**Background**
Press shops and body plants move heavy parts between machines and spot-weld them on three shifts. They run the machines themselves and pay for every repair and every lost hour. They need a floor-mounted six-axis robot arm for heavy payloads. Its control cabinet is a separate purchase.

**Goals**
- Carry 155 kg at a reach of 3200 mm, measured from the base axis to the wrist centre.
- Let the tool load the wrist with 800 N m about its first two axes and 400 N m about the last.
- Turn at 90°/s or more at the base, 70 at the shoulder, 80 at the elbow and 130 at the wrist.
- Serve a full circle of machines, with no blind sector.
- Repeat a position within ±0.2 mm.
- Stay up in any position when power fails.
- Allow greasing with the tool in place, routine replacements without opening power wiring, and new wrist leads without a new harness.

**Constraints**
- Arm mass 1500 kg at most; feet within 1000 x 900 mm.
- The last metre of the arm is at most 400 mm wide, to enter presses and car bodies.
- Tool interface to ISO 9409-1-100-6-M8: 100 mm pitch circle, six M8, 63 mm pilot.
- Lifted by truck forks of 125 x 50 mm.
- 400 V three-phase, 7.5 kW mean; IP54; 0 to 45 °C.
- A runaway base axis must be stopped mechanically at full speed and stretch, as ISO 10218-1 asks.
- 200 arms a year, at a factory cost of 40,000 euros each without the cabinet.
- The maker is a mid-sized machine builder with machining, sheet-metal, fabrication, printing and assembly departments. It buys castings, forgings, mouldings, heat treatment, gears, electronics and drives from outside.

# The design

**What three metres of stretch asks**

The payload weighs 1520 N. An 800 N m wrist moment puts its centre 0.53 m from the wrist centre, or 316 mm beyond the flange. At full stretch the flange is 3.08 m from the shoulder, so the payload asks 1520 × (3.08 + 0.32) = 5.2 kN m there. The links' own weight adds about 5.3, an estimate until castings are weighed. The shoulder, J2, must therefore hold about 10.5 kN m. Each kilogram at the wrist centre costs 28 N m at J2, so mass ahead of the elbow is what I fight first.

**Holding up the shoulder**

A 7.5 kW motor through 283:1 gives 10.6 kN m continuously. Used alone it would spend nearly all of that on standing still. A counterweight 0.8 m behind the shoulder would need 5100 / (9.81 × 0.8) = 650 kg to take half the load, which breaks the 1500 kg limit.

I use a bought nitrogen cylinder. It pulls a 250 mm lever on the upper arm toward a lug on the turret, 797 mm from J2. With J2 at +85° the gas stands near 160 bar on 1348 mm², which is 21.5 kN. On a 239 mm arm that takes off 5.1 kN m, and the drive holds about 5.4. Accelerating an estimated 2700 kg m² to 83°/s in half a second takes 7.8 more: 13.2 against a peak of 26.5 kN m.

The reducer has three cycloid discs and is made to order. Twenty M16 screws hold the arm to it by friction: 20 × 125 kN × 0.12 × 0.118 m = 35 kN m, against a peak of 26.5. The balancer's pins are turned 42CrMo4. At the cylinder's 200 bar limit the pull is 27 kN, and the 35 mm journal sees 90 MPa at its shoulder, or 270 with a notch factor of 3, against 650 at yield when tempered.

**One side only; iron behind, aluminium ahead**

A forked shoulder and elbow would need a second bored cheek and bearing at each pivot. I hang the upper arm on one side and let the reducers' own bearings carry the joints. The forearm can then swing past the arm, through 255° at J3. At J2 the balancer tilts the bearings with 27 kN × 143 mm = 3.9 kN m, and J1 at peak adds at most 7.8, of 16 allowed.

Base, J1 ring, turret and upper arm are ductile iron. From the elbow forward the links are heat-treated A356 aluminium, at well under half the density. The forearm tube is 222 mm across with an 11 mm wall. The payload bends it to under 10 MPa nominal, even with the hatch on the tension side. Its fatigue, with own weight, starts and the hatch's notch, has still to be worked out.

Welded links would need fitting, welding and stress relief 200 times a year, while a sand-casting pattern is paid for once. Die-casting tools would not pay at this volume. The patterns ask for 1° of draft, 3 mm of stock on machined seats and cores for the hollows.

**Turning past a full circle**

The J1 motor stands off the axis and drives a hollow reducer through a 26:114 spur pair, so the harness rises through an 88 mm sleeve. The drive peaks at 7.8 kN m and brings the stretched arm, about 3450 kg m² with the payload 316 mm beyond the flange, to 90°/s in 0.7 s. The static tilt of about 13 kN m compares with 20.6 allowed. The half-second J2 ramp at full stretch would raise it to about 22; the gentler start that J4's bearings ask for, below, raises it to 17.

The gears stay as hobbed and hardened, because grinding the flanks costs money and the reducer follows them. Their 0.25 mm of backlash shrinks to 0.17 mm at the stretched flange: 0.25 / 142.5 / 35.61 × 3414.

A fixed stop block cannot allow ±185°. The turret's peg therefore meets a dog that slides 62 mm each way, then crushes a steel tube. A tube that folds at about 100 kN over 68 mm takes 6.8 kJ. At 110°/s, which the motor could give, the arm would bring 6.4 with the payload 316 mm beyond the flange, and a drive that still pushes at its peak 7.84 kN m × 68 / 305 = 1.75 more: 8.1 together. J1 therefore runs at 90°/s, and a safety-rated limit in the controller cuts its drive at 95, where the two bring 4.74 + 1.75 = 6.5 kJ. But 7.84 is only what the reducer may carry: the motor could push with 2.5 × 48 N m × 156 × 0.8 = 15 kN m, which over 68 mm adds 3.3 kJ. A second safety-rated limit therefore cuts the drive where J1 leaves its range. If it is off within 50 ms of either limit, it adds at most 15 kN m × 1.66 rad/s × 0.05 s = 1.2 kJ, which makes 6.0 with the arm's. After a crash the owner replaces a piece of sawn tube and checks the bearings of every reducer: J1's take most of the 100 kN as a side load, and 100 kN × 305 mm is 30 kN m, most of which passes through J2's, against 16 rated. J4's are worse off: the payload alone, braked at 33 m/s² and 1.9 m ahead of them, puts 9.7 kN m on them, against 5.7. All from J2 outward are therefore ordered to hold the arm through one such shock, at 9 rad/s², which their suppliers must confirm. Six screws of the plate over the tubes have 30 mm between their heads and the turret's deck, less than their length, and must move before a tube can be changed in place.

**Elbow, and a wrist that fits a press**

J3 has a 4.4 kW motor and 4.9 kN m continuous. The worst load is about 4.7, so this is the tightest large axis. J4 drives through a 29:96 spur pair and a hollow reducer. It gives 934 N m for 800. Its bearings carry about 4 of 5.7 kN m of tilt at rest, so the loaded, stretched arm may start and stop vertically at 0.4 g at most, gentler than the half second assumed for the J2 drive.

A J5 motor in line with the wrist pivot would end at least 318 mm from the forearm's middle plane. With 126 mm on the other side, that is 444 mm. I place the motor 610 mm back and drive the pivot by a 15 mm toothed belt, which brings the width to 331 mm. The belt pulls about 150 N at the axis's rated 900 N m. J6 sits in the wrist body and gives 412 N m for 400.

**Plate, bar and powder**

Covers, brackets and gland plates are laser-cut sheet, some of them bent. The wrist cover, side lid and motor plate are milled from aluminium plate. Gears are turned, hobbed and case-hardened 16MnCr5; sleeves, hub and tool flange are turned steel. The lead drum, clamp and liners are printed in PA12, since 200 to 400 a year do not pay for moulds. Motors, brakes, encoders, reducers, bearings and seals are bought.

**Thirteen cables through moving joints**

Rubber grommets clamp the harness on both sides of J1 to J4. Free loops take the swing of J2 and J3, and the length inside the forearm takes J4's twist, about 343° a metre, which needs torsion-rated cable. The J6 leads are flat, plugged at both ends and coiled round the J5 axis, so they can be renewed alone. The cell that keeps the encoders' turn counts has its own pocket and cover beside the power connectors.

**Building and servicing it**

The base stands on an open frame, because the J1 carrier screws go in from below. Turret, J2 drive, upper arm, elbow and forearm follow. Then the harness is drawn in and clamped, and the uncharged balancer is slid onto its pins. Wrist, belt, conduit and covers come next; the gas is charged last, at dead centre. Old J6 grease leaves through the rim of the tool flange, so the tool stays on. The gas must be let out before anyone removes the J2 drive or a balancer pin. With its brake released, an empty arm can rise. A lock for J2 during this work is missed: turret and upper arm need a pin, with holes at several angles. Where the holes can stand, clear of stops and balancer, and what size holds J2 against weight and gas have still to be worked out.

**Check against the brief**

- Payload and wrist moments: met for holding except at J3, with 3% of continuous torque to spare at J6. J3's 4% isn't shown until the castings are weighed; heavier ones need a larger reducer. Fast cycles at full stretch can use up J3's margin, so its heating is to be tested. The made-to-order reducers of J2, J4 and J5, and the crash load on all from J2 outward, need their suppliers' confirmation.
- Reach: met, 3204 mm. With J2 at its 85° limit the wrist centre reaches 335 + 1160 × sin 85° + √(1700² + 215²). An upper arm of 1150 mm would be 6 mm short.
- Speed: met by the gearing, at 90, 83, 95 and at least 150°/s; the fastest motor turns at 4275 rpm of 4500. Full load at full speed is to be tested: J3 then asks 4.7 kN m × 1.66 rad/s / 0.8 = 9.7 kW of a motor rated 4.4. Its torque curve, and J2's, must show 24 N m at 3900 rpm, or a larger motor is needed.
- Full circle: met, 370°.
- Repeatability: to be tested.
- Staying up: met. The J2 brake holds 72 × 283 = 20.4 kN m without gas, J3's 10.7. But braking J2 from full speed at full stretch, at 15000 / 2700 = 5.6 rad/s², adds 1.9 g at the payload and puts 4 × 2.9 = 12 kN m on J4's bearings, against 5.7: a softer stop must be designed before release. J5's brake acts through the belt, so a broken belt lets the wrist fall. The manual sets the hours after which the belt is renewed, from the life test, and has the load set down before anyone reaches beneath it. The buyer hasn't yet accepted this; otherwise J5's input needs a brake of its own.
- Base runaway: to be tested with a drop test of the tube. Of the 6.8 kJ reckoned for it, an arm at 95°/s asks 6.0 with its drive cut in time, but 8.1 if the motor pushes on: a miss, unless the buyer agrees to a cabinet with that cut-off or the tube is lengthened. The J2 stops are drawn for the drive's peak torque, about 120 kN on a lug whose bending isn't reckoned yet, but not for a full-speed crash, so the arm may only be run by a controller with a safety-rated speed limit near both ends of J2's range. The same controller must have J1's drive off within 50 ms when J1 passes 95°/s or leaves its range, as the tube can't take the motor's full push. The stops stand 3° past it, and the brake alone needs 2700 × 1.45² / 2 / (20400 − 5400) = 0.19 rad, or 11°.
- Mass: met, 1320 kg. Feet: met, 866 x 756 mm. Width: met, 331 mm. Fork tunnels: met, 144 x 77 mm.
- Tool interface: met for pitch circle, screws, pilot and rim. The flange is 132 mm across at the wrist, and a tool that centres on the rim would not fit that, so the front 12 mm are turned to the standard's 125. The arm takes 400 V; mean power is to be tested.
- IP54 and 0 to 45 °C: to be tested. Belt cover and side lid close on rubber gaskets, the motor plate and inner panel behind the belt on a bead of sealant, which is renewed when the belt is re-tensioned. The J5 motor has no O-ring, so its flange gets a bead on the plate. The conduit is only pushed into its inlet, with its other end open, so it gets a bead there too, and a tight grommet in its mouth closes round the J6 cables. The hatches have no gaskets: they close on cable alone, in hollows that are open where the harness enters. Hot gas, compressed quickly, is estimated at 190 of 200 bar, a margin that the supplier must confirm, or the charge is lowered.
- Greasing, cell change and wrist leads: met by the layout. To re-tension the belt, the conduit must first be unclamped, as it covers two screws of the motor plate. Three-shift life is to be tested.
- Cost at 200 a year: not costed; quotes are needed first. Sand castings, unground gear flanks, laser-cut covers and printed lead guides serve it.
- The first iron castings should be sectioned at their thickest places, and the forearm tube near its rear flange.

**No locking pin yet, and a wrist that hangs on a belt**

The model below does not have J2's locking pin. The pin holds up its release, and so do the strength sums still open, the screws over the crush tubes, those tubes' drop test, J2's braking, the buyer's answers and the suppliers' word on the reducers.

design.py (build123d, millimetres) builds the pieces and their assembly, and ends with product, the parts list, where each made piece names the folder of its shop programs. Part 1 of 5:

FILE: design.py
"""Six-axis robot arm, 155 kg payload, 3200 mm reach."""
import functools
import math
from bisect import bisect
from collections import namedtuple
from itertools import accumulate

from build123d import *


# ---------------------------------------------------------------- axes and pose
J2_X, J2_Z = -335, 690          # shoulder, ahead of J1 and above the floor
ARM, RISE, FOREARM, WRIST = 1160, 215, 1700, 210
LEAN, LIFT, WRIST_DIP = 5, 0.5, 5

# ---------------------------------------------------------------- shop standards
STOCK, DRAFT = 3, 1             # machining stock on castings, and their draft in degrees
PITCH = {3: 0.5, 4: 0.7, 5: 0.8, 6: 1, 8: 1.25, 10: 1.5, 12: 1.75, 16: 2}
TAP_DRILL = {3: 2.5, 4: 3.3, 5: 4.2, 6: 5, 8: 6.8, 10: 8.5, 12: 10.2, 16: 14}
CLEAR = {3: 3.4, 4: 4.5, 5: 5.5, 6: 6.6, 8: 9, 10: 11, 12: 13.5, 16: 17.5}
HEAD = {3: 5.5, 4: 7, 5: 8.5, 6: 10, 8: 13, 10: 16, 12: 18, 16: 24}
COUNTERBORE = {3: 6.5, 4: 8, 5: 10, 6: 11, 8: 15, 10: 18, 12: 20, 16: 26}
DOWEL, DOWEL_L = 8, 20
DOWEL_SLOT = (DOWEL + 2, DOWEL + 0.05)      # length and width; a dowel that only clocks a piece stands in a slot, which points at the pilot or the first dowel
CLAMP_HOLE = 8                  # holes by which castings are screwed to the machine table
CORD, CORD_GROOVE = 3, (3.8, 2.4)   # O-ring cord round a reducer; its groove, radial and axial
MOTOR_CORD, MOTOR_GROOVE, MOTOR_SPIGOT = 2, (2.8, 1.6), 5       # the same round a motor's spigot
PILOT_PLAY = 0.15               # off the diameter of a made spigot, which a dowel clocks
BORE_PLAY = 0.04                # H7 on h6: on a bore that takes the spigot of a bought unit, and off the wrist cover's pilot
JOURNAL_GRIP, BELT_GRIP = 0.02, 0.012   # inner rings sit on k6 to m6, the small ones at the J5 belt on k5
FLOAT_PLAY, FLOAT_END = 0.03, 0.5       # a reducer locates each shaft, so the outer ring of its ball bearing floats: a G7 seat, and room at its end
WASHERS = {6: (6.4, 12, 1.6), 8: (8.4, 16, 1.6), 10: (10.5, 18, 1.6)}   # ISO 7089, M10 ISO 7092; they spread a screw's preload on aluminium

# ---------------------------------------------------------------- bought drives
# Keyed round plugs; no two on a motor fit the same socket. An angled one has a spout, measured from its axis.
Plug = namedtuple("Plug", "thread pitch d height spout grams rating")
M40_ANGLED = Plug(40, 1.5, 46, 48, 55, 280, "angled power plug M40, 3 x 75 A 630 V, earth and brake pair")
M23_ANGLED = Plug(23, 1, 26, 28, 40, 110, "angled power plug M23, 3 x 30 A 630 V, earth and brake pair")
M23_POWER = Plug(23, 1, 26, 30, 0, 90, "power plug M23, 3 x 30 A 630 V, earth and brake pair")
M17_POWER = Plug(17, 1, 22, 42, 0, 60, "power plug M17, 3 x 14 A 630 V, earth and brake pair")
M17_ANGLED = Plug(17, 1, 22, 20, 26, 55, "low angled power plug M17, 3 x 14 A 630 V, earth and brake pair")
M12_ANGLED = Plug(12, 1, 14, 16, 26, 18, "low angled encoder plug M12, A-coded, 8 poles 30 V, shielded")
M17_SIGNAL = Plug(17, 1, 22, 30, 0, 50, "encoder plug M17, 12 poles 60 V, shielded")
M16_BRAKE = Plug(16, 0.75, 22, 30, 0, 45, "brake plug M16, 2 poles 60 V 7 A")
M12_SIGNAL = Plug(12, 1, 14, 22, 0, 18, "encoder plug M12, A-coded, 8 poles 30 V, shielded")
M12_BRAKE = Plug(12, 1, 14, 22, 0, 18, "brake plug M12, T-coded, 4 poles 63 V")
# A motor's sockets: plug, side of the motor, place on that side, and the way its cable leaves (0 across the motor, 90 toward its tail)
Socket = namedtuple("Socket", "plug side across z leaves")

# Servo motors: mounting face on z = 0, shaft down. Key: width, height, length. Eye: the lifting eye's centre. Block: a raised terminal cover, from corner to corner.
Servo = namedtuple("Servo", "frame length pilot pcd bolt flange rib shaft reach collar key end_screw cap sockets kg eye block", defaults=(None, None))
J1_MOTOR = Servo(180, 283, 114.3, 200, 12, 18, 116, 35, 76, 6, (10, 8, 56), 8, (112, 18),
                 {"power": Socket(M40_ANGLED, 90, -26, 235, -90), "encoder": Socket(M17_SIGNAL, 0, 20, 235, -90)}, 27, (56, -94, 228), ((86, 102), (-58, -38), (160, 268)))
J2_MOTOR = J1_MOTOR._replace(sockets={"power": Socket(M40_ANGLED, 0, 0, 80, -90), "encoder": Socket(M17_SIGNAL, 0, -27, 266, -90), "brake": Socket(M16_BRAKE, 0, 27, 266, -90)},
                             eye=(46, -80, 240), block=None)
J3_MOTOR = J1_MOTOR._replace(length=230, sockets={"power": Socket(M40_ANGLED, 0, 0, 58, 0), "encoder": Socket(M17_SIGNAL, 0, 0, 120, 0)}, kg=23, eye=(54, -91, 224), block=None)
J4_MOTOR = Servo(128, 205, 110, 145, 8, 12, 84, 22, 58, 6, (6, 6, 45), 6, (84, 6),
                 {"power": Socket(M23_POWER, 180, 23, 186, 90), "encoder": Socket(M17_SIGNAL, 180, -23, 186, 90)}, 10, block=((-10, 36), (-84, -58), (12, 90)))
J5_MOTOR = Servo(100, 170, 95, 115, 6, 10, 68, 19, 67, 48, (6, 6, 16), 6, (60, 10),
                 {"power": Socket(M23_ANGLED, 270, 8, 85, 180), "encoder": Socket(M12_SIGNAL, 270, -16, 158, -90), "brake": Socket(M12_BRAKE, 270, 16, 158, -90)}, 6.5)
J6_MOTOR = Servo(80, 206, 70, 90, 5, 8, 52, 16, 35, 6, (5, 5, 25), 5, (60, 8),
                 {"power": Socket(M17_ANGLED, 180, -13, 45, 90), "encoder": Socket(M12_ANGLED, 180, 13, 45, 90)}, 4)

# Cycloidal reducers: output face on z = 0, input side up. Bolts: circle, count, thread, first angle.
Reducer = namedtuple("Reducer", "flange_d flange0 flange1 body_d case0 length carrier_d bore case_bolts out_bolts dowel_r ratio kg")
J1_RV = Reducer(440, 50, 80, 350, 15, 125, 300, 136, (410, 16, 12, 0), (240, 12, 16, 15), 120, 35.61, 85)
J2_RV = Reducer(364, 67, 104, 320, 12, 205, 280, 60, (342, 32, 10, 0), (236, 20, 16, 9), 118, 283, 119)
J3_RV = Reducer(325, 27, 57, 276, 12, 127, 240, 60, (300, 24, 12, 7.5), (200, 20, 16, 9), 100, 248, 57)
J4_RV = Reducer(280, 5, 23, 240, 5, 122, 200, 88, (262, 16, 10, 11.25), (160, 12, 12, 15), 80, 36.75, 31)
J5_RV = Reducer(180, 22, 36, 150, 14, 76, 128, 30, (168, 20, 6, 9), (92, 14, 8, 0), 57, 171, 11.5)
J6_RV = Reducer(146, 27, 44, 116, 2, 70, 104, 30, (133, 16, 5, 11.25), (82, 12, 8, 45), 41, 126, 6)
# J2's reducer is made to order with three cycloid discs; it fills the cheek and the arm's hub, and its flange is the band between them.
J2_SUNK, J2_PILOT, J4_PILOT = 11, 45, 42    # counterbores in the J2 flange; length of the pilot bores
J6_NOSE_D, J6_ADAPTER = 132, 105    # the J6 case's bright nose; its motor face

# Spur stages: module, pinion, centre gear. The shop has no gear grinder, so the flanks stay as hobbed and hardened, and each tooth is thinned by BACKLASH x module:
# J1 has 0.25 of backlash and J4 0.2, of which growth, runout and the error of the centres take 0.22 and 0.17 at most.
J1_GEARS, J4_GEARS, BACKLASH, GEAR_FACE = (2.5, 26, 114), (2, 29, 96), 0.05, 24
J1_DATUM, J4_DATUM = 108, 68        # the sleeve's way out is bored with the reducer's pilot, and the motor's pilot is set out from it
Bearing = namedtuple("Bearing", "bore outside width")
J1_BEARING, J4_BEARING, J5_BEARING, BELT_BEARING = Bearing(130, 165, 18), Bearing(80, 100, 10), Bearing(50, 65, 7), Bearing(20, 32, 7)
J1_SEAL, J4_SEAL, J5_SEAL = Bearing(100, 120, 12), Bearing(60, 75, 8), Bearing(22, 35, 7)
# Centre gears: bore, screws, input flange, its face above the reducer's output, gear body, hub length
CentreGear = namedtuple("CentreGear", "bore bolts flange_d seat body hub")
J1_CENTRE = CentreGear(108, (150, 6, 8, 0), 170, 139, 26, 18)
J4_CENTRE = CentreGear(66, (98, 6, 6, 0), 112, 144, 26, 10)
# Cable sleeves: tube, bore, foot diameter and length, seal track length, length
Sleeve = namedtuple("Sleeve", "d bore foot_d foot track length")
J1_SLEEVE, J4_SLEEVE = Sleeve(104, 88, 102, 25, 45, 237), Sleeve(63, 52, 62, 20, 40, 222)
PRESS = 0.09
# J5 belt, HTD 5M x 15 of the high-torque grade, on two equal pulleys
BELT_PITCH, BELT_W, BELT_TEETH, PULLEY_TEETH, PULLEY_W, PULLEY_FLANGE = 5, 15, 300, 56, 20, 96
BELT_CENTRES = (BELT_TEETH - PULLEY_TEETH) * BELT_PITCH / 2
# The reducer's pulley is a bell over a cast nose, so that the belt pulls between the nose's two ball bearings
BELL_HUB, BELL_ROOM, BELL_NECK, BELT_NOSE_D, BELT_NOSE_Y = (50, 17), 42, (23.5, 2), 39, 170
# Harness: diameter, inlet, place on the inlet, place in the bundle, and service loop
# Each cable lies in the connector box in a U (the x of its two legs, the y and z of its end), so that the wired panel comes 160 clear of the box.
Cable = namedtuple("Cable", "d inlet pin place loop")
POWER_A, SIGNAL, POWER_B = range(3)
HARNESS = {"J1": (Cable(14, POWER_A, (8, -28), (14, -20), (333, 244, -150, 145)), Cable(7, SIGNAL, (8, -32), (29, -16), (343, 282, 95, 140))),
           "J2": (Cable(14, POWER_A, (-8, -28), (-12, -20), (336, 249, -160, 70)), Cable(7, SIGNAL, (-8, -32), (-26, -16), (337, 288, 90, 85))),
           "J3": (Cable(14, POWER_B, (-8, -30), (-19.5, 0), (331, 244, 180, 120)), Cable(7, SIGNAL, (-12, -12), (-8, 17), (275, 227, 85, 50))),
           "J4": (Cable(11, POWER_B, (8, -30), (18, 0), (347, 269, 150, 90)), Cable(7, SIGNAL, (12, -12), (6, 17), (317, 268, 105, 65))),
           "J5": (Cable(9, POWER_B, (0, -2), (-5.5, 6), (357, 288, -65, 150)), Cable(7, SIGNAL, (-4, -18), (-5.5, -4.5), (342, 269, -95, 65))),
           "J6": (Cable(8, POWER_A, (0, -2), (5.5, 6), (320, 258, -135, 135)), Cable(6, SIGNAL, (4, -18), (5.5, -4), (314, 243, -95, 95))),
           "user": (Cable(8, SIGNAL, (0, -8), (22, 17), (310, 253, 110, 115)),)}
LOW_PIN, LEAST_BEND = (0, -39), 3.1     # earth and battery contacts of the inlets; the least radius of a cable at rest, in diameters
# The harness is clamped on both sides of J1 to J4: a rubber grommet is squeezed on its cables, in a cast recess by a plate or on a flat by a saddle.
Gland = namedtuple("Gland", "recess bore plate screws")
LARGE_GLAND, SMALL_GLAND = Gland(94, 78, (128, 104), (112, 32)), Gland(72, 58, (108, 86), (90, 32))
ELBOW_GLAND = Gland(84, 70, (116, 96), (100, 32))                   # the angled M40 plug of J3 needs 66 to pass
GROMMET_T, GROMMET_SEAT, GROMMET_GRIP, GLAND_T = 15, 13, 0.5, 6     # the grip comes off each cable's hole
SADDLE_D, SADDLE_W, SADDLE_T, SADDLE_SCREWS = 70, 25, 3, [(-49, 0), (49, 0)]
BOND_D, BOND_CLIP_W, BOND_CLIP_T, BOND_CLIP_REACH = 5, 12, 1.6, 12  # the earth bond across J2, and the P-clip that keeps the loop's pull off its lug

# ---------------------------------------------------------------- base
BASE_TOP, BASE_HALF, BASE_WALL, BASE_ROOF = 205, 378, 24, 160
BASE_FLOOR, FLOOR_WINDOW, BULKHEAD_X, BULKHEAD_Z = 30, 340, (175, 195), 100
SKIRT = [(24, 354, 494), (198, 248, 410)]           # height, half length, half width
PLATE_Z, FOOT_H, FOOT_R, FOOT_X, FOOT_Y = 12, 26, 500, 222, 250
FORK_Y, FORK_Z = (218, 362), (95, 172)              # fork-lift tunnels
BOX_X, BOX_HALF, BOX_TOP, BOX_WALL, BOX_BEVEL = (243, 393), 217, 225, 23, (48, 100)
PANEL_X, PANEL_Z, PANEL_W, PANEL_H, PANEL_T = 400, 136, 214, 146, 4
BATTERY_Y, BATTERY_W, BATTERY_ROOM, BATTERY_WALL, BATTERY_SLOT = 162, 100, (80, 116, 34), 12, (14, -50, 30, 12)     # the cell has a pocket and a cover of its own
EARTH_STUD, PANEL_STUD = (50, 46), (31, 20)         # on the base, y and z; on the panel, from its middle
GASKET_FREE, GASKET_T = 2, 1.6                      # as cut, and as squeezed
WINDOW_W, WINDOW_H, INLET_Y, INLET = 176, 114, 62, (43, 113, 14)
BOARD_W, BOARD_H, BOARD_T, BOARD_HOLES, BOARD_RISE, STANDOFF = 72, 96, 1.6, (62, 86), 6, 8
BOARD_PLUG = (-14, 30)                              # middle of the board's 12-pole plug
CELL_AT, CELL_PEGS = (-26, -27), [(2.75, 6), (49.23, -6)]       # Keystone 2460 holder for an AA cell
FLOOR_HOLES, FLOOR_BOLT = [(285, 350), (375, 280)], 25      # M24 floor bolts
# J1's stop: the turret's peg meets the flat head of a dog, which slides in a channel under a keeper, and at either end crushes a steel tube.
# The stretched arm and a drive that still pushes bring 6.5 kJ at 95 degrees a second, where the drive is cut
DOG_X, DOG_Y, DOG_TOP, DOG_TRAVEL, DOG_PLAY = 298, -47, 262, 62, 0.3
DOG_BODY, DOG_RIB, DOG_HEAD, DOG_BUFFER = (56, 70), (28, 44), (28, 24), (44, 30, 4)
CRUSH_TUBE, CRUSH_L, CRUSH_STROKE, CRUSH_SCREW = (40, 30, 3), 95, 68, 16
TRACK_DEPTH, TRACK_CORNER, KEEPER, KEEPER_T, KEEPER_ROWS = 38, 8, (108, 420, 22), 15, (78, (20, 56, 92, 170))
BUFFER_T = 12                                       # rubber buffers of the J2 stops
PEG_X, PEG_D, PEG_H, PEG_SUNK = -305, 40, 68, 44
RING_D, RING_TOP, RING_PILOT, RING_UNDER, RING_CUP = 460, 260, 330, 190, 358
RING_PARTING = BASE_TOP - STOCK
RING_BOLTS, SCALLOP_Z, SCALLOP_W, RING_SEAT = (416, 16, 16, 11.25), 235, 56, 218
J1_FACE = 225

# ---------------------------------------------------------------- J2 balancer
# A nitrogen cylinder behind the turret's rear wall pulls a lever on the upper arm toward the rear lug; it is at dead centre when the arm leans back by LEAN
LEVER, LEVER_R, LEVER_NEAR, PIN_SEAT = 250, (100, 49), 196, 262     # the lever's length, its radii at hub and pin, and its near face; y of both pins' seats
BALANCER_CLOSED, BALANCER_STROKE, BALANCER_LITRES = 542, 320, 2.1       # from eye to eye; its gas room when closed
BALANCER_BAR, BALANCER_MOST = 130, 200                      # its charge at dead centre and 20 C, and its rating
JACKET_D, JACKET_X, JACKET_CAP, PISTON_D, PISTON_L, ROD_D, ROD_PLAY = 114, (60, 470), 20, 50, 25, 28, 0.1
ROD_EYE, ROD_NECK, CHARGE_VALVE = (92, 30), (44, 60), (22, 14, 84)      # the eye's diameter and width; its neck's width and reach; the valve cap's diameter, height and place
EYE_BEARING = Bearing(35, 72, 28)
PIN_SHANK, PIN_FLANGE, PIN_SHOULDER, PIN_BOLTS, PIN_SUNK = (55, 40), (92, 12), (42, 3), (76, 6, 6, 0), 6.5      # diameter and length of each step
BALANCER_Y = PIN_SEAT + PIN_FLANGE[1] + PIN_SHOULDER[1] + EYE_BEARING.width / 2

# ---------------------------------------------------------------- turret
DECK_UNDER, DECK_LEDGE, DECK_TOP, DECK_CEILING = 270, 346, 432, 410
DECK_SKIRT_R, DECK_RIM_R, DECK_R, GEAR_ROOM_R = 268, 283, 245, 222
J1_MOTOR_Z, J1_MOTOR_BEARING, J1_MOTOR_TURN, MOTOR_PAD = 442, -85, 19, 190
CHEEK_R, CHEEK_RIM, CHEEK_Y, CHEEK_FAR, J2_MOTOR_Y, J2_FACE = 182, 5, 25, 150, -55, 257
CHEEK_FRONT = [(-510, 597), (-487, 518), (-447, 440), (-398, 376), (-356, 330), (-345, 304)]
J2_MOTOR_WALL, J2_DATUM = 22, 9
WING_X, WING_ANGLE = -410, 226
WALL_Y, LUG, LUG_D, LUG_BORE, LUG_Y = (55, 80), (459, 622), 106, 48, (-10, PIN_SEAT + STOCK)
BRACE_Y = 215                                               # behind the wall, the edge rib and a brace run out to here under the balancer's pin
BRACE = [(DECK_TOP - 12, (128, 178), 166), (645, (423, 473), BRACE_Y)]      # z, x and far y at each end
WALL_WINDOW, HARNESS_HOLE = (-76, 28, 537), (137, 597)
STOP_LUG_ANGLE, STOP_LUG_R, STOP_LUG_Y = 202, 258, (100, 136)
REAR_LUG_ANGLES, REAR_LUG_R, REAR_LUG_Y = (-70, -46), (186, 254), (154, 190)    # J2's rear stop
HOOD_X, HOOD_Y, HOOD_Z, HOOD_D, HOOD_BEND, HOOD_WALL = 94, 131, (650, 708), 96, (56, 66, 52), 5
TAB_ANGLE, TAB_Z, SHEET_T = -24, 352, 3
PAD_BOSS, PAD_WAIST, LABEL_ANGLE = 52, 5, -50               # the J1 motor's pad is waisted between four screw bosses; a narrow recess in the deck's wall
TURRET_STEP = 63                                            # cheek and rear wall are drafted both ways from here

# ---------------------------------------------------------------- upper arm (z from J2)
ARM_LOW_R, ARM_TOP_R, ARM_NEAR, ARM_FAR, ARM_LOW_RIDGE, ARM_RIDGE, ARM_WALL, J3_FACE = 190, 160, 185, 355, 166, 158, 15, 215
ARM_FRONT = [(-143, 150), (-114, 255), (-98, 355), (-81, 480), (-71, 620), (-71, 770), (-76, 870), (-90, 960), (-118, 1040)]
ARM_REAR = [(186, 1067), (211, 940), (222, 800), (228, 660), (228, 480), (226, 300), (220, 180), (206, 70)]
ARM_LEVELS = [(140, 21), (180, 20), (214, 0), (335, 2), (ARM_FAR, 20)]      # y, and how far the edge is drawn in
ARM_HUB, ARM_HUB_D, J2_RECESS = 193, 406, 326               # near face of the lower hub, and its recess for the reducer's nose
J2_WEB, J3_WEB, J2_DISH, J3_DISH = 295, 250, 310, 260
ARM_HATCH = (75, 620, 90, 190)
ARM_WAY, ARM_WAY_X, ARM_WAY_Z, ARM_SADDLE_Z = (76, 130), 30, (290, 905), (200, 995)     # where the harness enters and leaves the arm
BLOCK_R, BLOCK_ANGLES, BLOCK_Y = (200, 243), (77, 111), 80
BLOCK_FOOT, ZERO_NOTCH = ((188, 204), (100, 111), 110), (-16, 968, 3, 26)       # under the block's front end; J3's zero mark: x, z, width, length
ARM_PARTING = ARM_LEVELS[2][0]
REAR_BLOCK_R, REAR_BLOCK_ANGLES, REAR_BLOCK_Y = (187, 250), (0, 18), (156, 260)

# ---------------------------------------------------------------- elbow (z from J3; x of the forearm parts from J3, ahead is negative)
ELBOW_R, ELBOW_Y, ELBOW_FAR, J3_MOTOR_Y = 168, 65, 190, -15
HOUSING_R, HOUSING_X, J4_FACE, J4_MOTOR_X, J4_WALL = 156, (-375.5, -130), -384, -161, -184
SIDE_PAD = (-336, 44, 88, -161)                             # x, width, height, y
EYE_AT, EYE_T, ELBOW_SADDLE = (-50, 100, 255), 20, (-290, 48, 160)      # hold the harness; the saddle's x, angle from upright and radius
STRUT_Z, STRUT_R = (112, 160), 8                            # the strut between housing and disc, and the radius of its edges
STRUT_PLAN = [(-185, -52, 10), (-160, -52, 10), (-122, 2, 40), (20, 45, 10), (20, 110, 10), (-185, 110, 10)]
SPINE_Y, SPINE = (102, 146), [(-205, 100), (-205, 250), (-150, 250, 10), (-122, 221, 60), (75, 146), (0, 100)]     # the rib under the eye flares into the housing
J4_ROOM_DISH = 20                                           # the floor of J4's gear room is dished, which keeps the wall even at the strut
ZERO_BLOCK = (-3, (120, 140), 186, 18)                      # J3's zero mark under the barrel: x, y, radius, width
J4_RING_X, HUB_D, HUB_X, HUB_PILOT, HUB_BOSS = -396, 282, (-416, -398), 204, 216

# ---------------------------------------------------------------- forearm
TUBE_R, TUBE_WALL, TUBE_FLANGE_D, TUBE_FLANGE_X, SEAM_X, SEAM_R, SEAM_PILOT = 111, 11, 278, -436, -870, 118, 150
TUBE_BOLTS, SEAM_BOLTS, SEAM_INSIDE = (252, 16, 10, 11.25), (172, 12, 8, 15), -922
SEAM_BORE, WEB_X = 140, (-903, -879)        # a web across the joint holds the harness
GUSSET_X, GUSSET_T = -600, 14
TUBE_BOSS_X, TUBE_BOSS_H, TUBE_BOSS_CORE = -772, 13, (20, 10)     # the boss on top is cored from inside: diameters at the bore and at the end
HATCH_X, HATCH_Y, HATCH_W, HATCH_H = -678, -114, 126, 90
# x, half height, near y, far y, fullness (far, near), y of the widest line
FORE_ROWS = [(-1797, 97, -30, 212, (3.5, 2.5), 70), (-1560, 99, -60, 212, (3.5, 2.5), 60), (-1350, 105, -95, 212, (3.5, 2.2), 35),
             (-1130, 111, -111, 212, (3.4, 2), 10), (-1030, 114, -114, 202, (3.1, 2), 0), (-935, 117, -117, 141, (2.25, 2), 0), (SEAM_X + STOCK, SEAM_R, -SEAM_R, SEAM_R, (2, 2), 0)]
NOSE_R, NOSE_Y, FORE_WALL, POCKET_Y, BELT_FLOOR, BELT_DECK, SEAL_DECK, COVER_Y = 97, 76, 10, 115, 125, 140, 150, 198
MOUTH = [(-1535, NOSE_Y), (-1450, 46), (-1350, 5), (-1130, -45), (-1020, -65), (-976, -71)]
BELT_ROOM, COVER_H, COVER_T, COVER_RIM = 132, 160, 4, 178
J5_FACE, J5_MOTOR_X, J5_MOTOR_Y, PULLEY_Y = 62, BELT_CENTRES - FOREARM, 105, 153
MOTOR_PLATE, PLATE_SLOTS, PLATE_SEAT, JACK_X, JACK_T = (124, 132), (88, 114), (140, 134), -1178, 14
INNER_PANEL, INNER_WINDOW = (-1276, -11, 164, 142), (-20, 114, 66)     # x, z, width, height
CONDUIT_D, CONDUIT_Y, CONDUIT_Z, CONDUIT_X, CONDUIT_BEND = 36, 78, 70, (-978, -1312), (100, 16, 130)
CLAMP_X, CLAMP_W, CLAMP_T = (-1002, -1212, -1298), 16, 1.5
SIDE_REACH, SIDE_TILT, SIDE_R, SIDE_Y, LID_T, POST_D = 208, 7.5, (57, 37), (-80, -112), 12, 66
SIDE_FLOOR, FOOT_T, LID_POCKET = -91, 16, (110, 56, 7)
COUPLING_X, COUPLING_L, COUPLING_Z = 114, 42, {"power": 9, "encoder": -15}      # the J6 leads end in couplings under the lid
# The J6 motor's leads are flat, high-flex and plugged at both ends. Clamped in the wrist, they lie as two clock springs between a drum on the wrist cover
# and a liner in the side housing: 3.5 turns, free from 2.7 to 4.3, of which J5 uses 0.7. The least radius that flexes is ten thicknesses.
Lead = namedtuple("Lead", "width across down y")        # its place under the clamp, the x at which it enters the drum, and the level of its coil
LEAD_T, J6_LEADS = 2.2, {"power": Lead(10, 6, 6, -104.5), "encoder": Lead(6, -7, -4, -95.5)}
DRUM_D, DRUM_WALL, DRUM_TAB, DRUM_END, DRUM_SLOT = 41.6, 2.5, 2, -111, (140, 188)
LEAD_BAR, LEAD_BAR_X, LEAD_BAR_SCREWS, LEAD_GRIP = (9, 42, 6), 30, 32, 0.2
LINER_D, LINER_H, LINER_WALL, LINER_FLOOR, LINER_GAP, LINER_EARS, LINER_SUNK = 94, 10.25, 1.5, 1, 25, (52.5, 35, 12), 3
CLIP_X, CLIP_W, CLIP_T, CLIP_LINER = 92, 12, 0.8, 1.5       # their P-clips

# ---------------------------------------------------------------- wrist (from the wrist centre)
BARREL_R, BARREL_Y, NECK_R, NECK_X, PEAR_Y, PEAR_T, PEAR = 90, (-58, 66), 72, -140, -72, 6, (66, 42, 88)
COVER_PILOT = (110, 3)                                      # centres the wrist cover on J5
J6_FACE, FLANGE_D, TOOL_RIM = -184, 132, (125, 12)      # the front of the flange's rim has the standard's diameter, over this length
FLANGE_PLUG, FLANGE_RECESS, FLANGE_SEAL = 16, 10, 35        # screw plug and O-ring that shut J6's grease in
J6_INLET_X, J6_INLET, J6_OUTLET = -88, (13, 24), (30, 19, 13)       # J6's grease: a tube through the neck into its case; the outlet's angle, height and radius in the flange
TOOL_BOLTS, TOOL_PILOT = (100, 6, 8, 0), 63                 # ISO 9409-1-100-6-M8


# ================================================================ places
def top(z, x=0, y=0):
    return Plane((x, y, z), (1, 0, 0), (0, 0, 1)).location


def under(z, x=0, y=0):
    return Plane((x, y, z), (1, 0, 0), (0, 0, -1)).location


def near(y, x=0, z=0):
    return Plane((x, y, z), (1, 0, 0), (0, -1, 0)).location


def far(y, x=0, z=0):
    return Plane((x, y, z), (1, 0, 0), (0, 1, 0)).location


def front(x, y=0, z=0):
    return Plane((x, y, z), (0, -1, 0), (-1, 0, 0)).location


def back(x, y=0, z=0):
    return Plane((x, y, z), (0, 1, 0), (1, 0, 0)).location


def up(h):
    return Pos(0, 0, h)


FLIP = Rot(180, 0, 0)


def polar(r, angle, centre=(0, 0)):
    return centre[0] + r * math.cos(math.radians(angle)), centre[1] + r * math.sin(math.radians(angle))


def ring(at, bolts):
    pcd, count, _, first = bolts
    return [at * Pos(*polar(pcd / 2, first + 360 * k / count)) for k in range(count)]


def spots(at, points):
    return [at * Pos(u, v) for u, v in points]


def draft(depth):
    """How far a cast wall draws in over this depth."""
    return depth * math.tan(math.radians(DRAFT))


def corners(w, h):
    return [(i * w / 2, j * h / 2) for i in (-1, 1) for j in (-1, 1)]


def raised(places, h):
    return [p * up(h) for p in places]


def reverse(places, depth=0):
    """The same holes, seen from the face that lies depth below."""
    return [p * up(-depth) * FLIP for p in places]


def case_bolts(at, rv):
    """Where a reducer's flange meets its housing."""
    return ring(at * up(rv.flange1) * FLIP, rv.case_bolts)


def out_bolts(at, rv):
    """On a reducer's output face."""
    return ring(at * FLIP, rv.out_bolts)


def out_dowel(at, rv):
    """Between two screws of the output face; its x points away from the axis."""
    _, count, _, first = rv.out_bolts
    return [at * FLIP * Rot(0, 0, first - 180 / count) * Pos(rv.dowel_r, 0)]


def motor_bolts(at, motor):
    return ring(at, (motor.pcd, 4, motor.bolt, 45))


def centres(gears):
    return gears[0] * (gears[1] + gears[2]) / 2


ARM_AT = Pos(J2_X, 0, J2_Z) * Rot(0, LEAN, 0)
ELBOW_AT = ARM_AT * up(ARM) * Rot(0, LIFT, 0)
FORE_AT = ELBOW_AT * up(RISE)
WRIST_AT = FORE_AT * Pos(-FOREARM, 0, 0) * Rot(0, -WRIST_DIP, 0)

# Each reducer and motor in the frame of the link that carries it
J1_AT, J1_MOTOR_AT = top(J1_FACE), top(J1_MOTOR_Z, *polar(centres(J1_GEARS), J1_MOTOR_BEARING)) * Rot(0, 0, J1_MOTOR_TURN)
J2_AT, J2_MOTOR_AT = near(J2_FACE, J2_X, J2_Z), near(J2_MOTOR_Y, J2_X, J2_Z)
J3_AT, J3_MOTOR_AT = near(J3_FACE), near(J3_MOTOR_Y)
J4_AT, J4_MOTOR_AT = back(J4_FACE, 0, RISE), back(J4_MOTOR_X, -centres(J4_GEARS), RISE)
J5_AT, J5_MOTOR_AT = far(J5_FACE, -FOREARM), near(J5_MOTOR_Y, J5_MOTOR_X) * Rot(0, 0, 180)
J6_AT = back(J6_FACE)
J6_MOTOR_AT = J6_AT * up(J6_ADAPTER)

# Hole patterns, on the face that is tapped
RING_HOLES, RING_DOWEL = ring(top(BASE_TOP), RING_BOLTS), [top(BASE_TOP, RING_BOLTS[0] / 2)]
PANEL_AT, BATTERY_AT, EARTH_AT = back(PANEL_X, 0, PANEL_Z), back(PANEL_X, BATTERY_Y, PANEL_Z), back(PANEL_X, *EARTH_STUD)
BATTERY_SCREWS, BOARD_SEAT = corners(BATTERY_W - 18, PANEL_H - 16), BATTERY_AT * Pos(0, BOARD_RISE, -BATTERY_ROOM[2]) * Rot(0, 0, 180)
PANEL_SCREWS = corners(PANEL_W - 18, PANEL_H - 16) + [(0, s * (PANEL_H / 2 - 8)) for s in (-1, 1)]
INLET_SCREWS = corners(32, 103)
KEEPER_AT, TRACK = top(BOX_TOP, DOG_X), (DOG_BODY[0] + 0.4, DOG_BODY[1] + 2 * (DOG_BUFFER[2] + DOG_TRAVEL + CRUSH_L))
KEEPER_SCREWS = [point for y in KEEPER_ROWS[1] for point in corners(KEEPER_ROWS[0], 2 * y)]
DOG_AT = KEEPER_AT * Pos(0, DOG_Y, -TRACK_DEPTH)
CRUSH_AT = [KEEPER_AT * Rot(0, 0, turn) * Pos(0, TRACK[1] / 2 - CRUSH_SCREW, -TRACK_DEPTH) for turn in (0, 180)]
PEG_AT = under(DECK_UNDER + PEG_SUNK, PEG_X)
HOOD_AT, HOOD_SCREWS = far(WALL_Y[1], HOOD_X, sum(HOOD_Z) / 2), corners(HOOD_D + 20, 36)
ANCHOR_AT, LEVER_AT = far(PIN_SEAT, *LUG), far(PIN_SEAT, LEVER)        # the balancer's pins, on the turret and on the upper arm
TIE_AT, TIE_SCREWS = near(WALL_Y[0], -8, 580), [(-8, 0), (22, 0)]
TAB_AT, TAB_SCREWS = Rot(0, 0, TAB_ANGLE) * top(TAB_Z, DECK_R + 21), [(0, -16), (0, 16)]
BUFFER_AT = [near(0, J2_X, J2_Z) * Rot(0, 0, angle) * Pos(r, 0, -sum(y) / 2) * Rot(way * 90, 0, 0)
             for angle, r, y, way in ((STOP_LUG_ANGLE, (CHEEK_R + STOP_LUG_R) / 2 + 6, STOP_LUG_Y, 1), (REAR_LUG_ANGLES[1], sum(REAR_LUG_R) / 2, REAR_LUG_Y, -1))]
# Where the harness is clamped, and the two ends of the upper arm's earth bond
GLANDS = {"base": (back(BULKHEAD_X[1], 0, BULKHEAD_Z), LARGE_GLAND), "turret": (far(WALL_Y[1], *HARNESS_HOLE), LARGE_GLAND),
          "elbow": (back(*EYE_AT) * Rot(0, 0, 90), ELBOW_GLAND), "forearm": (front(WEB_X[0]), SMALL_GLAND)}
ARM_SADDLES = [far(ARM_FAR, ARM_WAY_X, z) for z in ARM_SADDLE_Z]
ELBOW_SADDLE_AT = Pos(ELBOW_SADDLE[0], 0, RISE) * Rot(-ELBOW_SADDLE[1], 0, 0) * top(ELBOW_SADDLE[2]) * Rot(0, 0, 90)
TURRET_BOND, ARM_BOND = far(WALL_Y[1], HARNESS_HOLE[0], 490) * Rot(0, 0, 90), far(ARM_FAR, 125, 230) * Rot(0, 0, -90)
ARM_HATCH_AT, ARM_HATCH_SCREWS = far(ARM_FAR, *ARM_HATCH[:2]), corners(ARM_HATCH[2] + 22, ARM_HATCH[3] - 10)
SIDE_PAD_HOLES = spots(near(SIDE_PAD[3], SIDE_PAD[0], RISE), corners(26, 60))
TUBE_HOLES, TUBE_DOWEL = ring(front(HUB_X[0]), TUBE_BOLTS), [front(HUB_X[0], 0, TUBE_BOLTS[0] / 2)]
SEAM_HOLES, SEAM_DOWEL = ring(front(SEAM_X), SEAM_BOLTS), [front(SEAM_X, 0, -SEAM_BOLTS[0] / 2)]
HATCH_AT, HATCH_SCREWS = near(HATCH_Y, HATCH_X), [(-54, 0), (54, 0), (-22, 37), (22, 37), (-22, -37), (22, -37)]
COVER_AT = far(COVER_Y, (J5_MOTOR_X - FOREARM) / 2)
COVER_SCREWS = [(BELT_CENTRES * k / 4, s * (COVER_H / 2 - 7)) for k in range(-2, 3) for s in (-1, 1)] + [(s * (BELT_CENTRES / 2 + COVER_H / 2 - 7), 0) for s in (-1, 1)]
PLATE_HOLES = spots(near(POCKET_Y, J5_MOTOR_X), corners(*PLATE_SLOTS))
JACK_AT, JACK_SCREWS, JACK_PUSH = near(POCKET_Y, JACK_X), [(0, -11), (0, 11)], (-26, 26)
INNER_AT, INNER_SCREWS = near(POCKET_Y, *INNER_PANEL[:2]), [(-58, -63), (67, -63)]
CLAMP_Y, CLAMP_Z = POCKET_Y - CLAMP_T, CONDUIT_Z - CONDUIT_D / 2 - 16       # the first clamp stands on a boss, the other two on the inner panel
CLAMP_AT = [near(CLAMP_Y, x, CLAMP_Z) for x in CLAMP_X]
SIDE_AT = Pos(-FOREARM, 0, 0) * Rot(0, -SIDE_TILT, 0)
FOOT, FOOT_SEAT = (84, 70), SIDE_AT * near(POCKET_Y, SIDE_REACH)
FOOT_SCREWS = spots(far(POCKET_Y, SIDE_REACH), corners(FOOT[0] - 20, FOOT[1] - 26))
FOOT_DOWELS = spots(far(POCKET_Y, SIDE_REACH), [(-35, 0), (35, 0)])
INNER_CLAMPS = spots(INNER_AT * Pos(0, INNER_WINDOW[0]), corners(INNER_WINDOW[1] + 24, 28))
LID_SCREWS = [polar(SIDE_R[0] - 4.5 - (SIDE_R[0] - SIDE_R[1]) * t, s * 85, (SIDE_REACH * t, 0)) for t in (0.05, 0.42, 0.8) for s in (-1, 1)] + [(SIDE_REACH + SIDE_R[1] - 4.5, 0)]
PEAR_SCREWS = [(-116, 0), (-80, 20), (-80, -20)] + [polar(PEAR[0] - 6, a) for a in (0, 65, 125, -125, -65)]
LINER_SCREWS, BAR_SCREWS = [polar(LINER_EARS[0], s * LINER_EARS[1]) for s in (-1, 1)], [(LEAD_BAR_X, s * LEAD_BAR_SCREWS / 2) for s in (-1, 1)]
# Screw plugs, DIN 908 M10x1: each axis's grease goes in on one side of the reducer and comes out on the other
PLUGS = {"base": [far(RING_D / 2 - draft(5), 0, 214)],                                                            # J1
         "turret": [top(DECK_TOP, 170, -20), Pos(J2_X, TURRET_STEP, J2_Z) * Rot(0, 60, 0) * up(CHEEK_R + 2)],             # J1, J2
         "upper arm": [far(J2_WEB + 2), far(J3_WEB + 2, 0, ARM)],                                                # J2, J3
         "elbow": [under(-ELBOW_R - 2, 0, 80), near(-centres(J4_GEARS) - 53, -205, RISE)],                       # J3, J4
         "forearm": [far(HUB_D / 2, sum(HUB_X) / 2), top(NOSE_R, -FOREARM, J5_FACE + J5_RV.length - 1)],         # J4, J5
         "wrist": [top(BARREL_R - draft(J5_FACE - 13), 0, J5_FACE - 6), top(NECK_R + 5, J6_INLET_X)]}            # J5, J6
GREASE_R = {"J1": (57, 139), "J4": 38, "J5": (7, 35)}      # a channel under the carrier, or a cross hole, leads from its bore to the port


# ================================================================ sketches
def outline(points, r=0):
    """A polygon; corners are rounded by r, or by a third number of their own."""
    with BuildSketch() as sketch:
        with BuildLine():
            Polyline(*[p[:2] for p in points], close=True)
        make_face()
        for p in points:
            if radius := p[2] if len(p) > 2 else r:
                fillet(sketch.vertices().sort_by_distance((p[0], p[1], 0))[0], radius)
    face = sketch.face()
    return face if face.normal_at().Z > 0 else -face


def disc(d, bore=0):
    with BuildSketch() as sketch:
        Circle(d / 2)
        if bore:
            Circle(bore / 2, mode=Mode.SUBTRACT)
    return sketch.face()


def oblong(w, h, r=0):
    with BuildSketch() as sketch:
        if 2 * r >= min(w, h):
            SlotOverall(max(w, h), min(w, h), rotation=90 * (h > w))
        else:
            RectangleRounded(w, h, r) if r else Rectangle(w, h)
    return sketch.face()


def span(u, v, r=0):
    """A rectangle from u[0] to u[1] and from v[0] to v[1]."""
    return Pos(sum(u) / 2, sum(v) / 2) * oblong(abs(u[1] - u[0]), abs(v[1] - v[0]), r)


def oval(a, b):
    with BuildSketch() as sketch:
        Ellipse(b, a, rotation=90)
    return sketch.face()

def pear(r0, r1, reach):
    """Two circles, reach apart along x, and their tangents."""
    a = math.degrees(math.acos((r0 - r1) / reach))
    with BuildSketch() as sketch:
        with BuildLine():
            ThreePointArc(polar(r0, a), (-r0, 0), polar(r0, -a))
            Line(polar(r0, -a), polar(r1, -a, (reach, 0)))
            ThreePointArc(polar(r1, -a, (reach, 0)), (reach + r1, 0), polar(r1, a, (reach, 0)))
            Line(polar(r1, a, (reach, 0)), polar(r0, a))
        make_face()
    return sketch.face()


def sector(radii, angles):
    with BuildSketch() as sketch:
        with BuildLine():
            for r in radii:
                CenterArc((0, 0), r, angles[0], angles[1] - angles[0])
            for a in angles:
                Line(polar(radii[0], a), polar(radii[1], a))
        make_face()
    face = sketch.face()
    return face if face.normal_at().Z > 0 else -face


def spur(module, teeth):
    """Involute teeth of 20 degrees; the first stands on +x."""
    r = module * teeth / 2
    base, tip, root = r * math.cos(math.radians(20)), r + module, r - 1.25 * module
    involute = lambda a: math.tan(a) - a
    half = lambda q: math.degrees((math.pi / 2 - BACKLASH) * module / (2 * r) + involute(math.radians(20)) - involute(math.acos(min(base / q, 1))))
    low = max(base, root)
    flank = [low, low + (tip - low) * 0.45, tip]
    edges = []
    for k in range(teeth):
        a, b = 360 * k / teeth, 360 * (k + 1) / teeth
        for side in (-1, 1):
            edges.append(Edge.make_three_point_arc(*[polar(q, a + side * half(q)) for q in flank]))
            if low > root:
                edges.append(Edge.make_line(polar(root, a + side * half(low)), polar(low, a + side * half(low))))
        edges.append(Edge.make_three_point_arc(polar(tip, a - half(tip)), polar(tip, a), polar(tip, a + half(tip))))
        edges.append(Edge.make_three_point_arc(polar(root, a + half(low)), polar(root, (a + b) / 2), polar(root, b - half(low))))
    return Face(Wire(edges))


# ================================================================ features of the part being built
ADD, CUT, KEEP = Mode.ADD, Mode.SUBTRACT, Mode.INTERSECT


def pad(at, sketch, height, mode=ADD, taper=0):
    for place in at if isinstance(at, list) else [at]:
        way = Plane(place).z_dir * math.copysign(1, height)
        extrude(place * sketch, amount=abs(height), dir=way, taper=taper, mode=mode)


def drafted(at, sketch, ahead, behind=0, mode=ADD):
    """A cast boss, which narrows from at to both sides; a cast recess widens."""
    for height in (ahead, -behind):
        if height:
            pad(at, sketch, height, mode, -DRAFT if mode == CUT else DRAFT)


def spin(at, profile, mode=ADD):
    """Revolves (radius, height) points about the z axis of at."""
    revolve(at * Rot(90, 0, 0) * outline(profile), Axis(at.position, Plane(at).z_dir), mode=mode)


def blend(sections, mode=ADD):
    loft([at * sketch for at, sketch in sections], ruled=True, mode=mode)


def turned(profile, at=Location()):
    with BuildPart() as part:
        spin(at, profile)
    return part.part


def prism(at, sketch, height, taper=0):
    with BuildPart() as part:
        pad(at, sketch, height, taper=taper)
    return part.part


def hollowed(outside, rooms):
    """A casting: the outside that its pattern gives, less the rooms that its cores leave."""
    with BuildPart() as casting:
        add(outside)
        for room in rooms.values():
            add(room, mode=CUT)
    return casting.part


# Machined features. Each also enters CUTS, the list from which the programs are written.
CUTS = []


def sink(places, profile):
    tool = turned(profile)
    add([p * tool for p in places], mode=CUT)


def drill(places, d, depth, start=0, through=True):
    CUTS.append(dict(op="drill", places=places, d=d, depth=depth, start=start, through=through))
    sink(places, [(0, start + 0.5), (d / 2, start + 0.5), (d / 2, -depth), (0, -depth)])


def counterbore(places, m, depth, start=0, washer=False):
    d = WASHERS[m][1] + 1 if washer else COUNTERBORE[m]
    CUTS.append(dict(op="counterbore", places=places, d=d, depth=depth, start=start))
    sink(places, [(0, start + 0.5), (d / 2, start + 0.5), (d / 2, -depth), (0, -depth)])


def head_room(places, d=15, depth=6):
    """Drilled recesses, in which the heads of clamping screws lie under a face that is milled."""
    CUTS.append(dict(op="recess", places=places, d=d, depth=depth, start=STOCK))
    sink(places, [(0, STOCK + 0.5), (d / 2, STOCK + 0.5), (d / 2, -depth), (0, -depth - d / 2 / math.tan(math.radians(59)))])


def tap(places, m, depth, through=False, pitch=0):
    """Thread to depth; a blind hole is drilled three pitches deeper."""
    core, pitch = m - pitch if pitch else TAP_DRILL[m], pitch or PITCH[m]
    deep = depth if through else depth + 3 * pitch
    CUTS.append(dict(op="tap", places=places, d=m, core=core, pitch=pitch, depth=depth, deep=deep, through=through, start=0))
    sink(places, [(0, 0.5), (m / 2, 0.5), (m / 2, -depth)] + ([] if through else [(core / 2, -depth), (core / 2, -deep)]) + [(0, -deep)])


def ream(places, d, depth, through=False):
    CUTS.append(dict(op="ream", places=places, d=d, depth=depth, through=through, start=0))
    sink(places, [(0, 0.5), (d / 2, 0.5), (d / 2, -depth)] + ([(0, -depth)] if through else [(d / 2 - 0.1, -depth), (d / 2 - 0.1, -depth - 1), (0, -depth - 1)]))


def face(what, at, size, core=0, island=0, stock=STOCK):
    """Faces down to at, over a diameter or an oblong (width, height, radius); an island is left as a spigot."""
    CUTS.append(dict(op="face", what=what, at=at, size=size, core=core, island=island, depth=0, start=stock))
    pad(at, oblong(*size) if isinstance(size, tuple) else disc(size, island), stock + 0.5, CUT)


def bore(what, at, d, depth, core, lead=0, fit=True):
    """Opens a cored hole to d; lead is the chamfer at its mouth."""
    CUTS.append(dict(op="bore", what=what, at=at, size=d, core=core, island=0, depth=depth, start=0, lead=lead, fit=fit))
    sink([at], [(0, 0)] + ([(d / 2 + lead, 0), (d / 2, -lead)] if lead else [(d / 2, 0)]) + [(d / 2, -depth), (0, -depth)])


def lead_in(what, at, d, lead):
    """Chamfers the mouth of a bore that was cut from its other end."""
    CUTS.append(dict(op="lead", what=what, at=at, size=d, depth=5, lead=lead))
    sink([at], [(0, 0), (d / 2 + lead, 0), (d / 2, -lead), (0, -lead)])


def pocket(what, at, size, depth, cast=False):
    """cast: it is there already, with stock on its walls and floor."""
    CUTS.append(dict(op="pocket", what=what, at=at, size=size, core=0, island=0, depth=depth, start=0, cast=cast))
    pad(at, oblong(*size), -depth, CUT)


def dowel_slot(places):
    """Faces a dowel that stands at this place in the other piece; it is long along x."""
    at, = reverse(places)
    size, depth = (*DOWEL_SLOT, DOWEL_SLOT[1] / 2), DOWEL_L / 2 + 1
    CUTS.append(dict(op="slot", what="dowel slot", at=at, size=size, core=0, island=0, depth=depth, start=0))
    pad(at, oblong(*size), -depth, CUT)


def reducer_seat(name, at, rv, mouth, play, thread, pilot=0):
    """Recess for a reducer's flange from mouth down, its O-ring groove, pilot bore and threads."""
    seat, cored = at * up(rv.flange1) * FLIP, rv.body_d - 2 * STOCK
    if mouth:
        bore(name + " flange recess", seat * up(mouth), rv.flange_d + play, mouth - STOCK, rv.flange_d + play - 2 * STOCK, fit=False)
    face(name + " seat", seat, rv.flange_d + play, cored)
    bore(name + " pilot", seat, rv.body_d + BORE_PLAY, pilot or rv.length - rv.flange1 + 1, cored)
    bore(name + " O-ring groove", seat, rv.body_d + 2 * CORD_GROOVE[0], CORD_GROOVE[1], rv.body_d, fit=False)
    tap(case_bolts(at, rv), rv.case_bolts[2], thread)


def reducer_room(rv, mouth, play):
    """The same as cored, as (radius, height) from the mouth to the foot of the pilot."""
    wide, slim = (rv.flange_d + play) / 2 - STOCK, rv.body_d / 2 - STOCK
    return [(0, rv.flange1 - mouth - 10), (wide, rv.flange1 - mouth - 10), (wide, rv.flange1 - STOCK), (slim, rv.flange1 - STOCK), (slim, rv.length + 1)]


def motor_seat(name, at, motor, size, depth, thread, in_line=False):
    """in_line bores the pilot from the reducer's side, in one set-up with the reducer's own."""
    cored, (wide, deep) = motor.pilot - 2 * STOCK, MOTOR_GROOVE
    face(name + " motor pad", at, size, cored)
    bore(name + " motor O-ring groove", at, motor.pilot + 2 * wide, deep, cored, fit=False)
    if in_line:
        bore(name + " motor pilot", at * up(-depth) * FLIP, motor.pilot + BORE_PLAY, depth - 1, cored)
        lead_in(name + " motor pilot", at * up(-deep), motor.pilot + BORE_PLAY, 0.5)
    else:
        bore(name + " motor pilot", at * up(-deep), motor.pilot + BORE_PLAY, depth - deep, cored, lead=0.5)
    tap(motor_bolts(at, motor), motor.bolt, thread)


def pin_seat(at, size, cored):
    face("balancer pin seat", at, size, cored)
    bore("balancer pin bore", at, PIN_SHANK[0], PIN_SHANK[1] + 2, cored, lead=1)
    tap(ring(at, PIN_BOLTS), PIN_BOLTS[2], 17)


def grease_port(place, depth, d=9, through=True):
    tap([place], 10, 12, pitch=1)
    drill([place], d, depth, through=through)


def grease_outlet(carrier, port, radii, d):
    """A channel along y in the seat of a carrier, and the hole that meets it from the plug."""
    _, r, z = (carrier.inverse() * port).position
    pocket("grease channel", carrier * Pos(0, sum(radii) / 2), (d + 1.2, radii[1] - radii[0], d / 2 + 0.6), round(d / 2 + 0.5 - z, 1))
    grease_port(port, round(r - radii[1] + 4, 1), d, through=False)


def gland_recess(link, wall):
    at, gland = GLANDS[link]
    return turned([(0, 1), (gland.recess / 2 + draft(GROMMET_SEAT + 1), 1), (gland.recess / 2, -GROMMET_SEAT), (gland.bore / 2, -GROMMET_SEAT), (gland.bore / 2, -wall - 1), (0, -wall - 1)], at)


def gland_holes(link):
    at, gland = GLANDS[link]
    return spots(at, corners(*gland.screws))


# ================================================================ flowing bodies
def section(x, half, y0, y1, n, mid):
    """A rounded outline across x; n is 2 for an ellipse and more for a fuller one, on the far and on the near side."""
    edges, turns = [], [k * math.pi / 400 for k in range(401)]
    for wide, power in zip((y1 - mid, y0 - mid), n):
        rise = [abs(math.sin(t)) ** (2 / power) if 0 < k < 400 else 0 for k, t in enumerate(turns)]
        fine = [Vector(x, mid + wide * r, half * math.copysign(abs(math.cos(t)) ** (2 / power), math.cos(t))) for t, r in zip(turns, rise)]
        run = [0, *accumulate((b - a).length for a, b in zip(fine, fine[1:]))]
        steps = [(bisect(run, s := run[-1] * k / 12) - 1, s) for k in range(1, 12)]
        points = [fine[0], *(fine[i] + (fine[i + 1] - fine[i]) * ((s - run[i]) / (run[i + 1] - run[i])) for i, s in steps), fine[-1]]
        ways = [Vector(0, way * wide, 0).normalized() * (run[-1] / 12) for way in (1, -1)]
        edges.append(Edge.make_spline(points, ways, parameters=list(range(13)), scale=False))
    return Wire(edges)


def flowing(rows, nose=0, count=36):
    """A smooth solid through rows, at even steps; nose rounds the first end about y."""
    flat = [(x, half, y0, y1, *n, mid) for x, half, y0, y1, n, mid in rows]
    if nose:
        x, half, y0, y1, n1, n0, mid = flat[0]
        flat[:1] = [(x + nose * (1 - math.sqrt(1 - f * f)), half * f, *(mid + (y - mid) * (1 - 0.6 * (1 - f) ** 4) for y in (y0, y1)), n1, n0, mid)
                    for f in (0.12, 0.2, 0.3, 0.4, 0.5, 0.6, 0.7, 0.8, 0.87, 0.93, 0.97, 0.99, 1)]
    steps = [math.hypot(b[0] - a[0], b[1] - a[1]) for a, b in zip(flat, flat[1:])]
    rates = [[(v - u) / h for u, v in zip(a, b)] for a, b, h in zip(flat, flat[1:], steps)]
    slopes = [rates[0], *([2 * p * q / (p + q) if p * q > 0 else 0 for p, q in zip(a, b)] for a, b in zip(rates, rates[1:])), rates[-1]]
    wires = []
    for i in range(count):
        s, k = i * sum(steps) / (count - 1), 0
        while k < len(steps) - 1 and s > steps[k]:
            s, k = s - steps[k], k + 1
        t, h = s / steps[k], steps[k]
        r = [(1 + 2 * t) * (1 - t) ** 2 * a + t * (1 - t) ** 2 * h * p + t * t * (3 - 2 * t) * b + t * t * (t - 1) * h * q for a, b, p, q in zip(flat[k], flat[k + 1], slopes[k], slopes[k + 1])]
        wires.append(section(*r[:4], r[4:6], r[6]))
    return Solid.make_loft(wires)


# ================================================================ base
def skirt(inset, z0, z1):
    (za, a0, b0), (zb, a1, b1) = SKIRT
    with BuildPart() as cone:
        blend([(top(z), oval(a0 + (a1 - a0) * (z - za) / (zb - za) - inset, b0 + (b1 - b0) * (z - za) / (zb - za) - inset)) for z in (z0, z1)])
    return cone.part


REAR_WALL = PANEL_X - BOX_X[1] + BOX_WALL
REAR_PAD = ((-PANEL_W / 2 - 1, BATTERY_Y + BATTERY_W / 2 + 1), (-PANEL_H / 2 - 1, PANEL_H / 2 + 1))


def box_plan(start, inset):
    """The connector box at its foot; its near rear corner is bevelled."""
    x, y = BOX_X[1] - inset, BOX_HALF - inset
    return outline([(start, -y), (x - BOX_BEVEL[0] + inset / 3, -y), (x, BOX_BEVEL[1] - y - 2 * inset / 3), (x, y), (start, y)], 8)


def fork_section(side, low, r=14):
    """A fork-lift tunnel, from its roof down to low."""
    inner, outer, wide = side * FORK_Y[0], side * FORK_Y[1], side * draft(FORK_Z[1] - low)
    return outline([(inner - wide, low, r), (outer + wide, low, r), (outer, FORK_Z[1], 14), (inner, FORK_Z[1], 14)])


@functools.cache
def base_outside():         # drawn up and down from the underside of its plate
    parting = top(PLATE_Z)
    with BuildPart() as feet:
        spin(top(0), [(0, -STOCK), (FOOT_R - draft(PLATE_Z + STOCK), -STOCK), (FOOT_R, PLATE_Z), (FOOT_R - draft(FOOT_H - 2 - PLATE_Z), FOOT_H - 2), (FOOT_R - 2.2, FOOT_H), (0, FOOT_H)])
        for gap in (oblong(2 * FOOT_X, 1200), oblong(1200, 2 * FOOT_Y)):
            drafted(parting, gap, 20, 20, CUT)
    with BuildPart() as box:
        drafted(parting, box_plan(BULKHEAD_X[0], 0), BOX_TOP + STOCK - PLATE_Z)
        drafted(top(SKIRT[1][0] - 4), span((0, BOX_X[0]), (-300, 300)), 40, mode=CUT)
    with BuildPart() as base:
        add(skirt(0, SKIRT[0][0] - 2, SKIRT[1][0]))
        fillet(base.edges().sort_by(Axis.Z)[-1], 8)
        blend([(top(z), oval(SKIRT[0][1] + 22 - inset, SKIRT[0][2] + 16 - inset)) for z, inset in ((PLATE_Z, 0), (SKIRT[0][0], 0.5))])
        add(feet.part)
        for side in (-1, 1):
            drafted(parting, span((-600, 600), (side * BASE_HALF, side * 600)), 300, 20, CUT)
        spin(top(0), [(0, 180), (RING_D / 2 + 16, 180), (RING_D / 2 + 10, BASE_TOP + STOCK), (0, BASE_TOP + STOCK)])
        add(box.part)
        drafted(KEEPER_AT * up(STOCK - TRACK_DEPTH), oblong(TRACK[0] - 2 * STOCK - 1, TRACK[1] - 2 * STOCK - 1, 6), TRACK_DEPTH + 1, mode=CUT)
        pad(PANEL_AT * up(STOCK), span(*REAR_PAD, 6), -20)
        pad(EARTH_AT * up(STOCK), span((-13, 13), (-13, 26), 6), -20)
    return base.part


@functools.cache
def base_rooms():
    with BuildPart() as room:       # roofed under the fork tunnels; a bulkhead shuts the connector box off from it
        add(skirt(BASE_WALL + 4, BASE_FLOOR, BASE_ROOF))
        for side in (-1, 1):
            drafted(top(BASE_FLOOR - 1), span((-500, 500), (side * (BASE_HALF - BASE_WALL), side * 600)), 140, mode=CUT)
            pad(back(-500), outline([(side * (FORK_Y[0] - 22), FORK_Z[0] - 20, 12), (side * 420, FORK_Z[0] - 20), (side * 420, 260), (side * (FORK_Y[0] - 25), 260)]), 1000, CUT)
        drafted(top(BASE_FLOOR - 1), span((BULKHEAD_X[0], 600), (-BOX_HALF, BOX_HALF), 12), 140, mode=CUT)
        drafted(top(BASE_FLOOR + 5), disc(FLOOR_WINDOW), 0, BASE_FLOOR + 15)        # drains the J1 bore, and lets a key reach the J1 carrier screws
        drafted(top(BASE_ROOF - 5), disc(RING_PILOT - 2 * STOCK + 1), 60)
    with BuildPart() as box:
        drafted(top(BASE_FLOOR), box_plan(BULKHEAD_X[1] - 3, BOX_WALL), BASE_ROOF - BASE_FLOOR)
        pad(GLANDS["base"][0], oblong(LARGE_GLAND.plate[0] + 8, 200, 6), -10, CUT)
        drafted(top(BASE_ROOF - 5), span((DOG_X + 46, BOX_X[1] - BOX_WALL - 2), (-WINDOW_W / 2 - 5, WINDOW_W / 2 + 5), 8), PANEL_Z + WINDOW_H / 2 + 7 - BASE_ROOF)
        pad(BATTERY_AT * Pos(20, 20), oblong(BATTERY_ROOM[0] + 2 * BATTERY_WALL + 40, BATTERY_ROOM[1] + 2 * BATTERY_WALL + 40, 12), -BATTERY_ROOM[2] - BATTERY_WALL, CUT)
        pad(EARTH_AT * up(-REAR_WALL), span((-40, 40), (EARTH_STUD[1] - 62, 36)), -5)
        pad(PANEL_AT * up(25), oblong(WINDOW_W, WINDOW_H, 8), -REAR_WALL - 31)
        add(gland_recess("base", BULKHEAD_X[1] - BULKHEAD_X[0] + 3))
    with BuildPart() as battery:
        pad(BATTERY_AT * up(-BATTERY_ROOM[2]), oblong(*BATTERY_ROOM[:2], 6), BATTERY_ROOM[2] + 8, taper=-DRAFT)
        pad(BATTERY_AT * Pos(*BATTERY_SLOT[:2], 1 - BATTERY_ROOM[2]), oblong(*BATTERY_SLOT[2:], 4), -BATTERY_WALL - 3)
    tunnels = {name: prism(back(-340), fork_section(side, FORK_Z[0]), 680) for name, side in (("near tunnel", -1), ("far tunnel", 1))}
    return {"room": room.part, "box": box.part, "battery": battery.part, **tunnels}


@functools.cache
def base_casting():
    return hollowed(base_outside(), base_rooms())
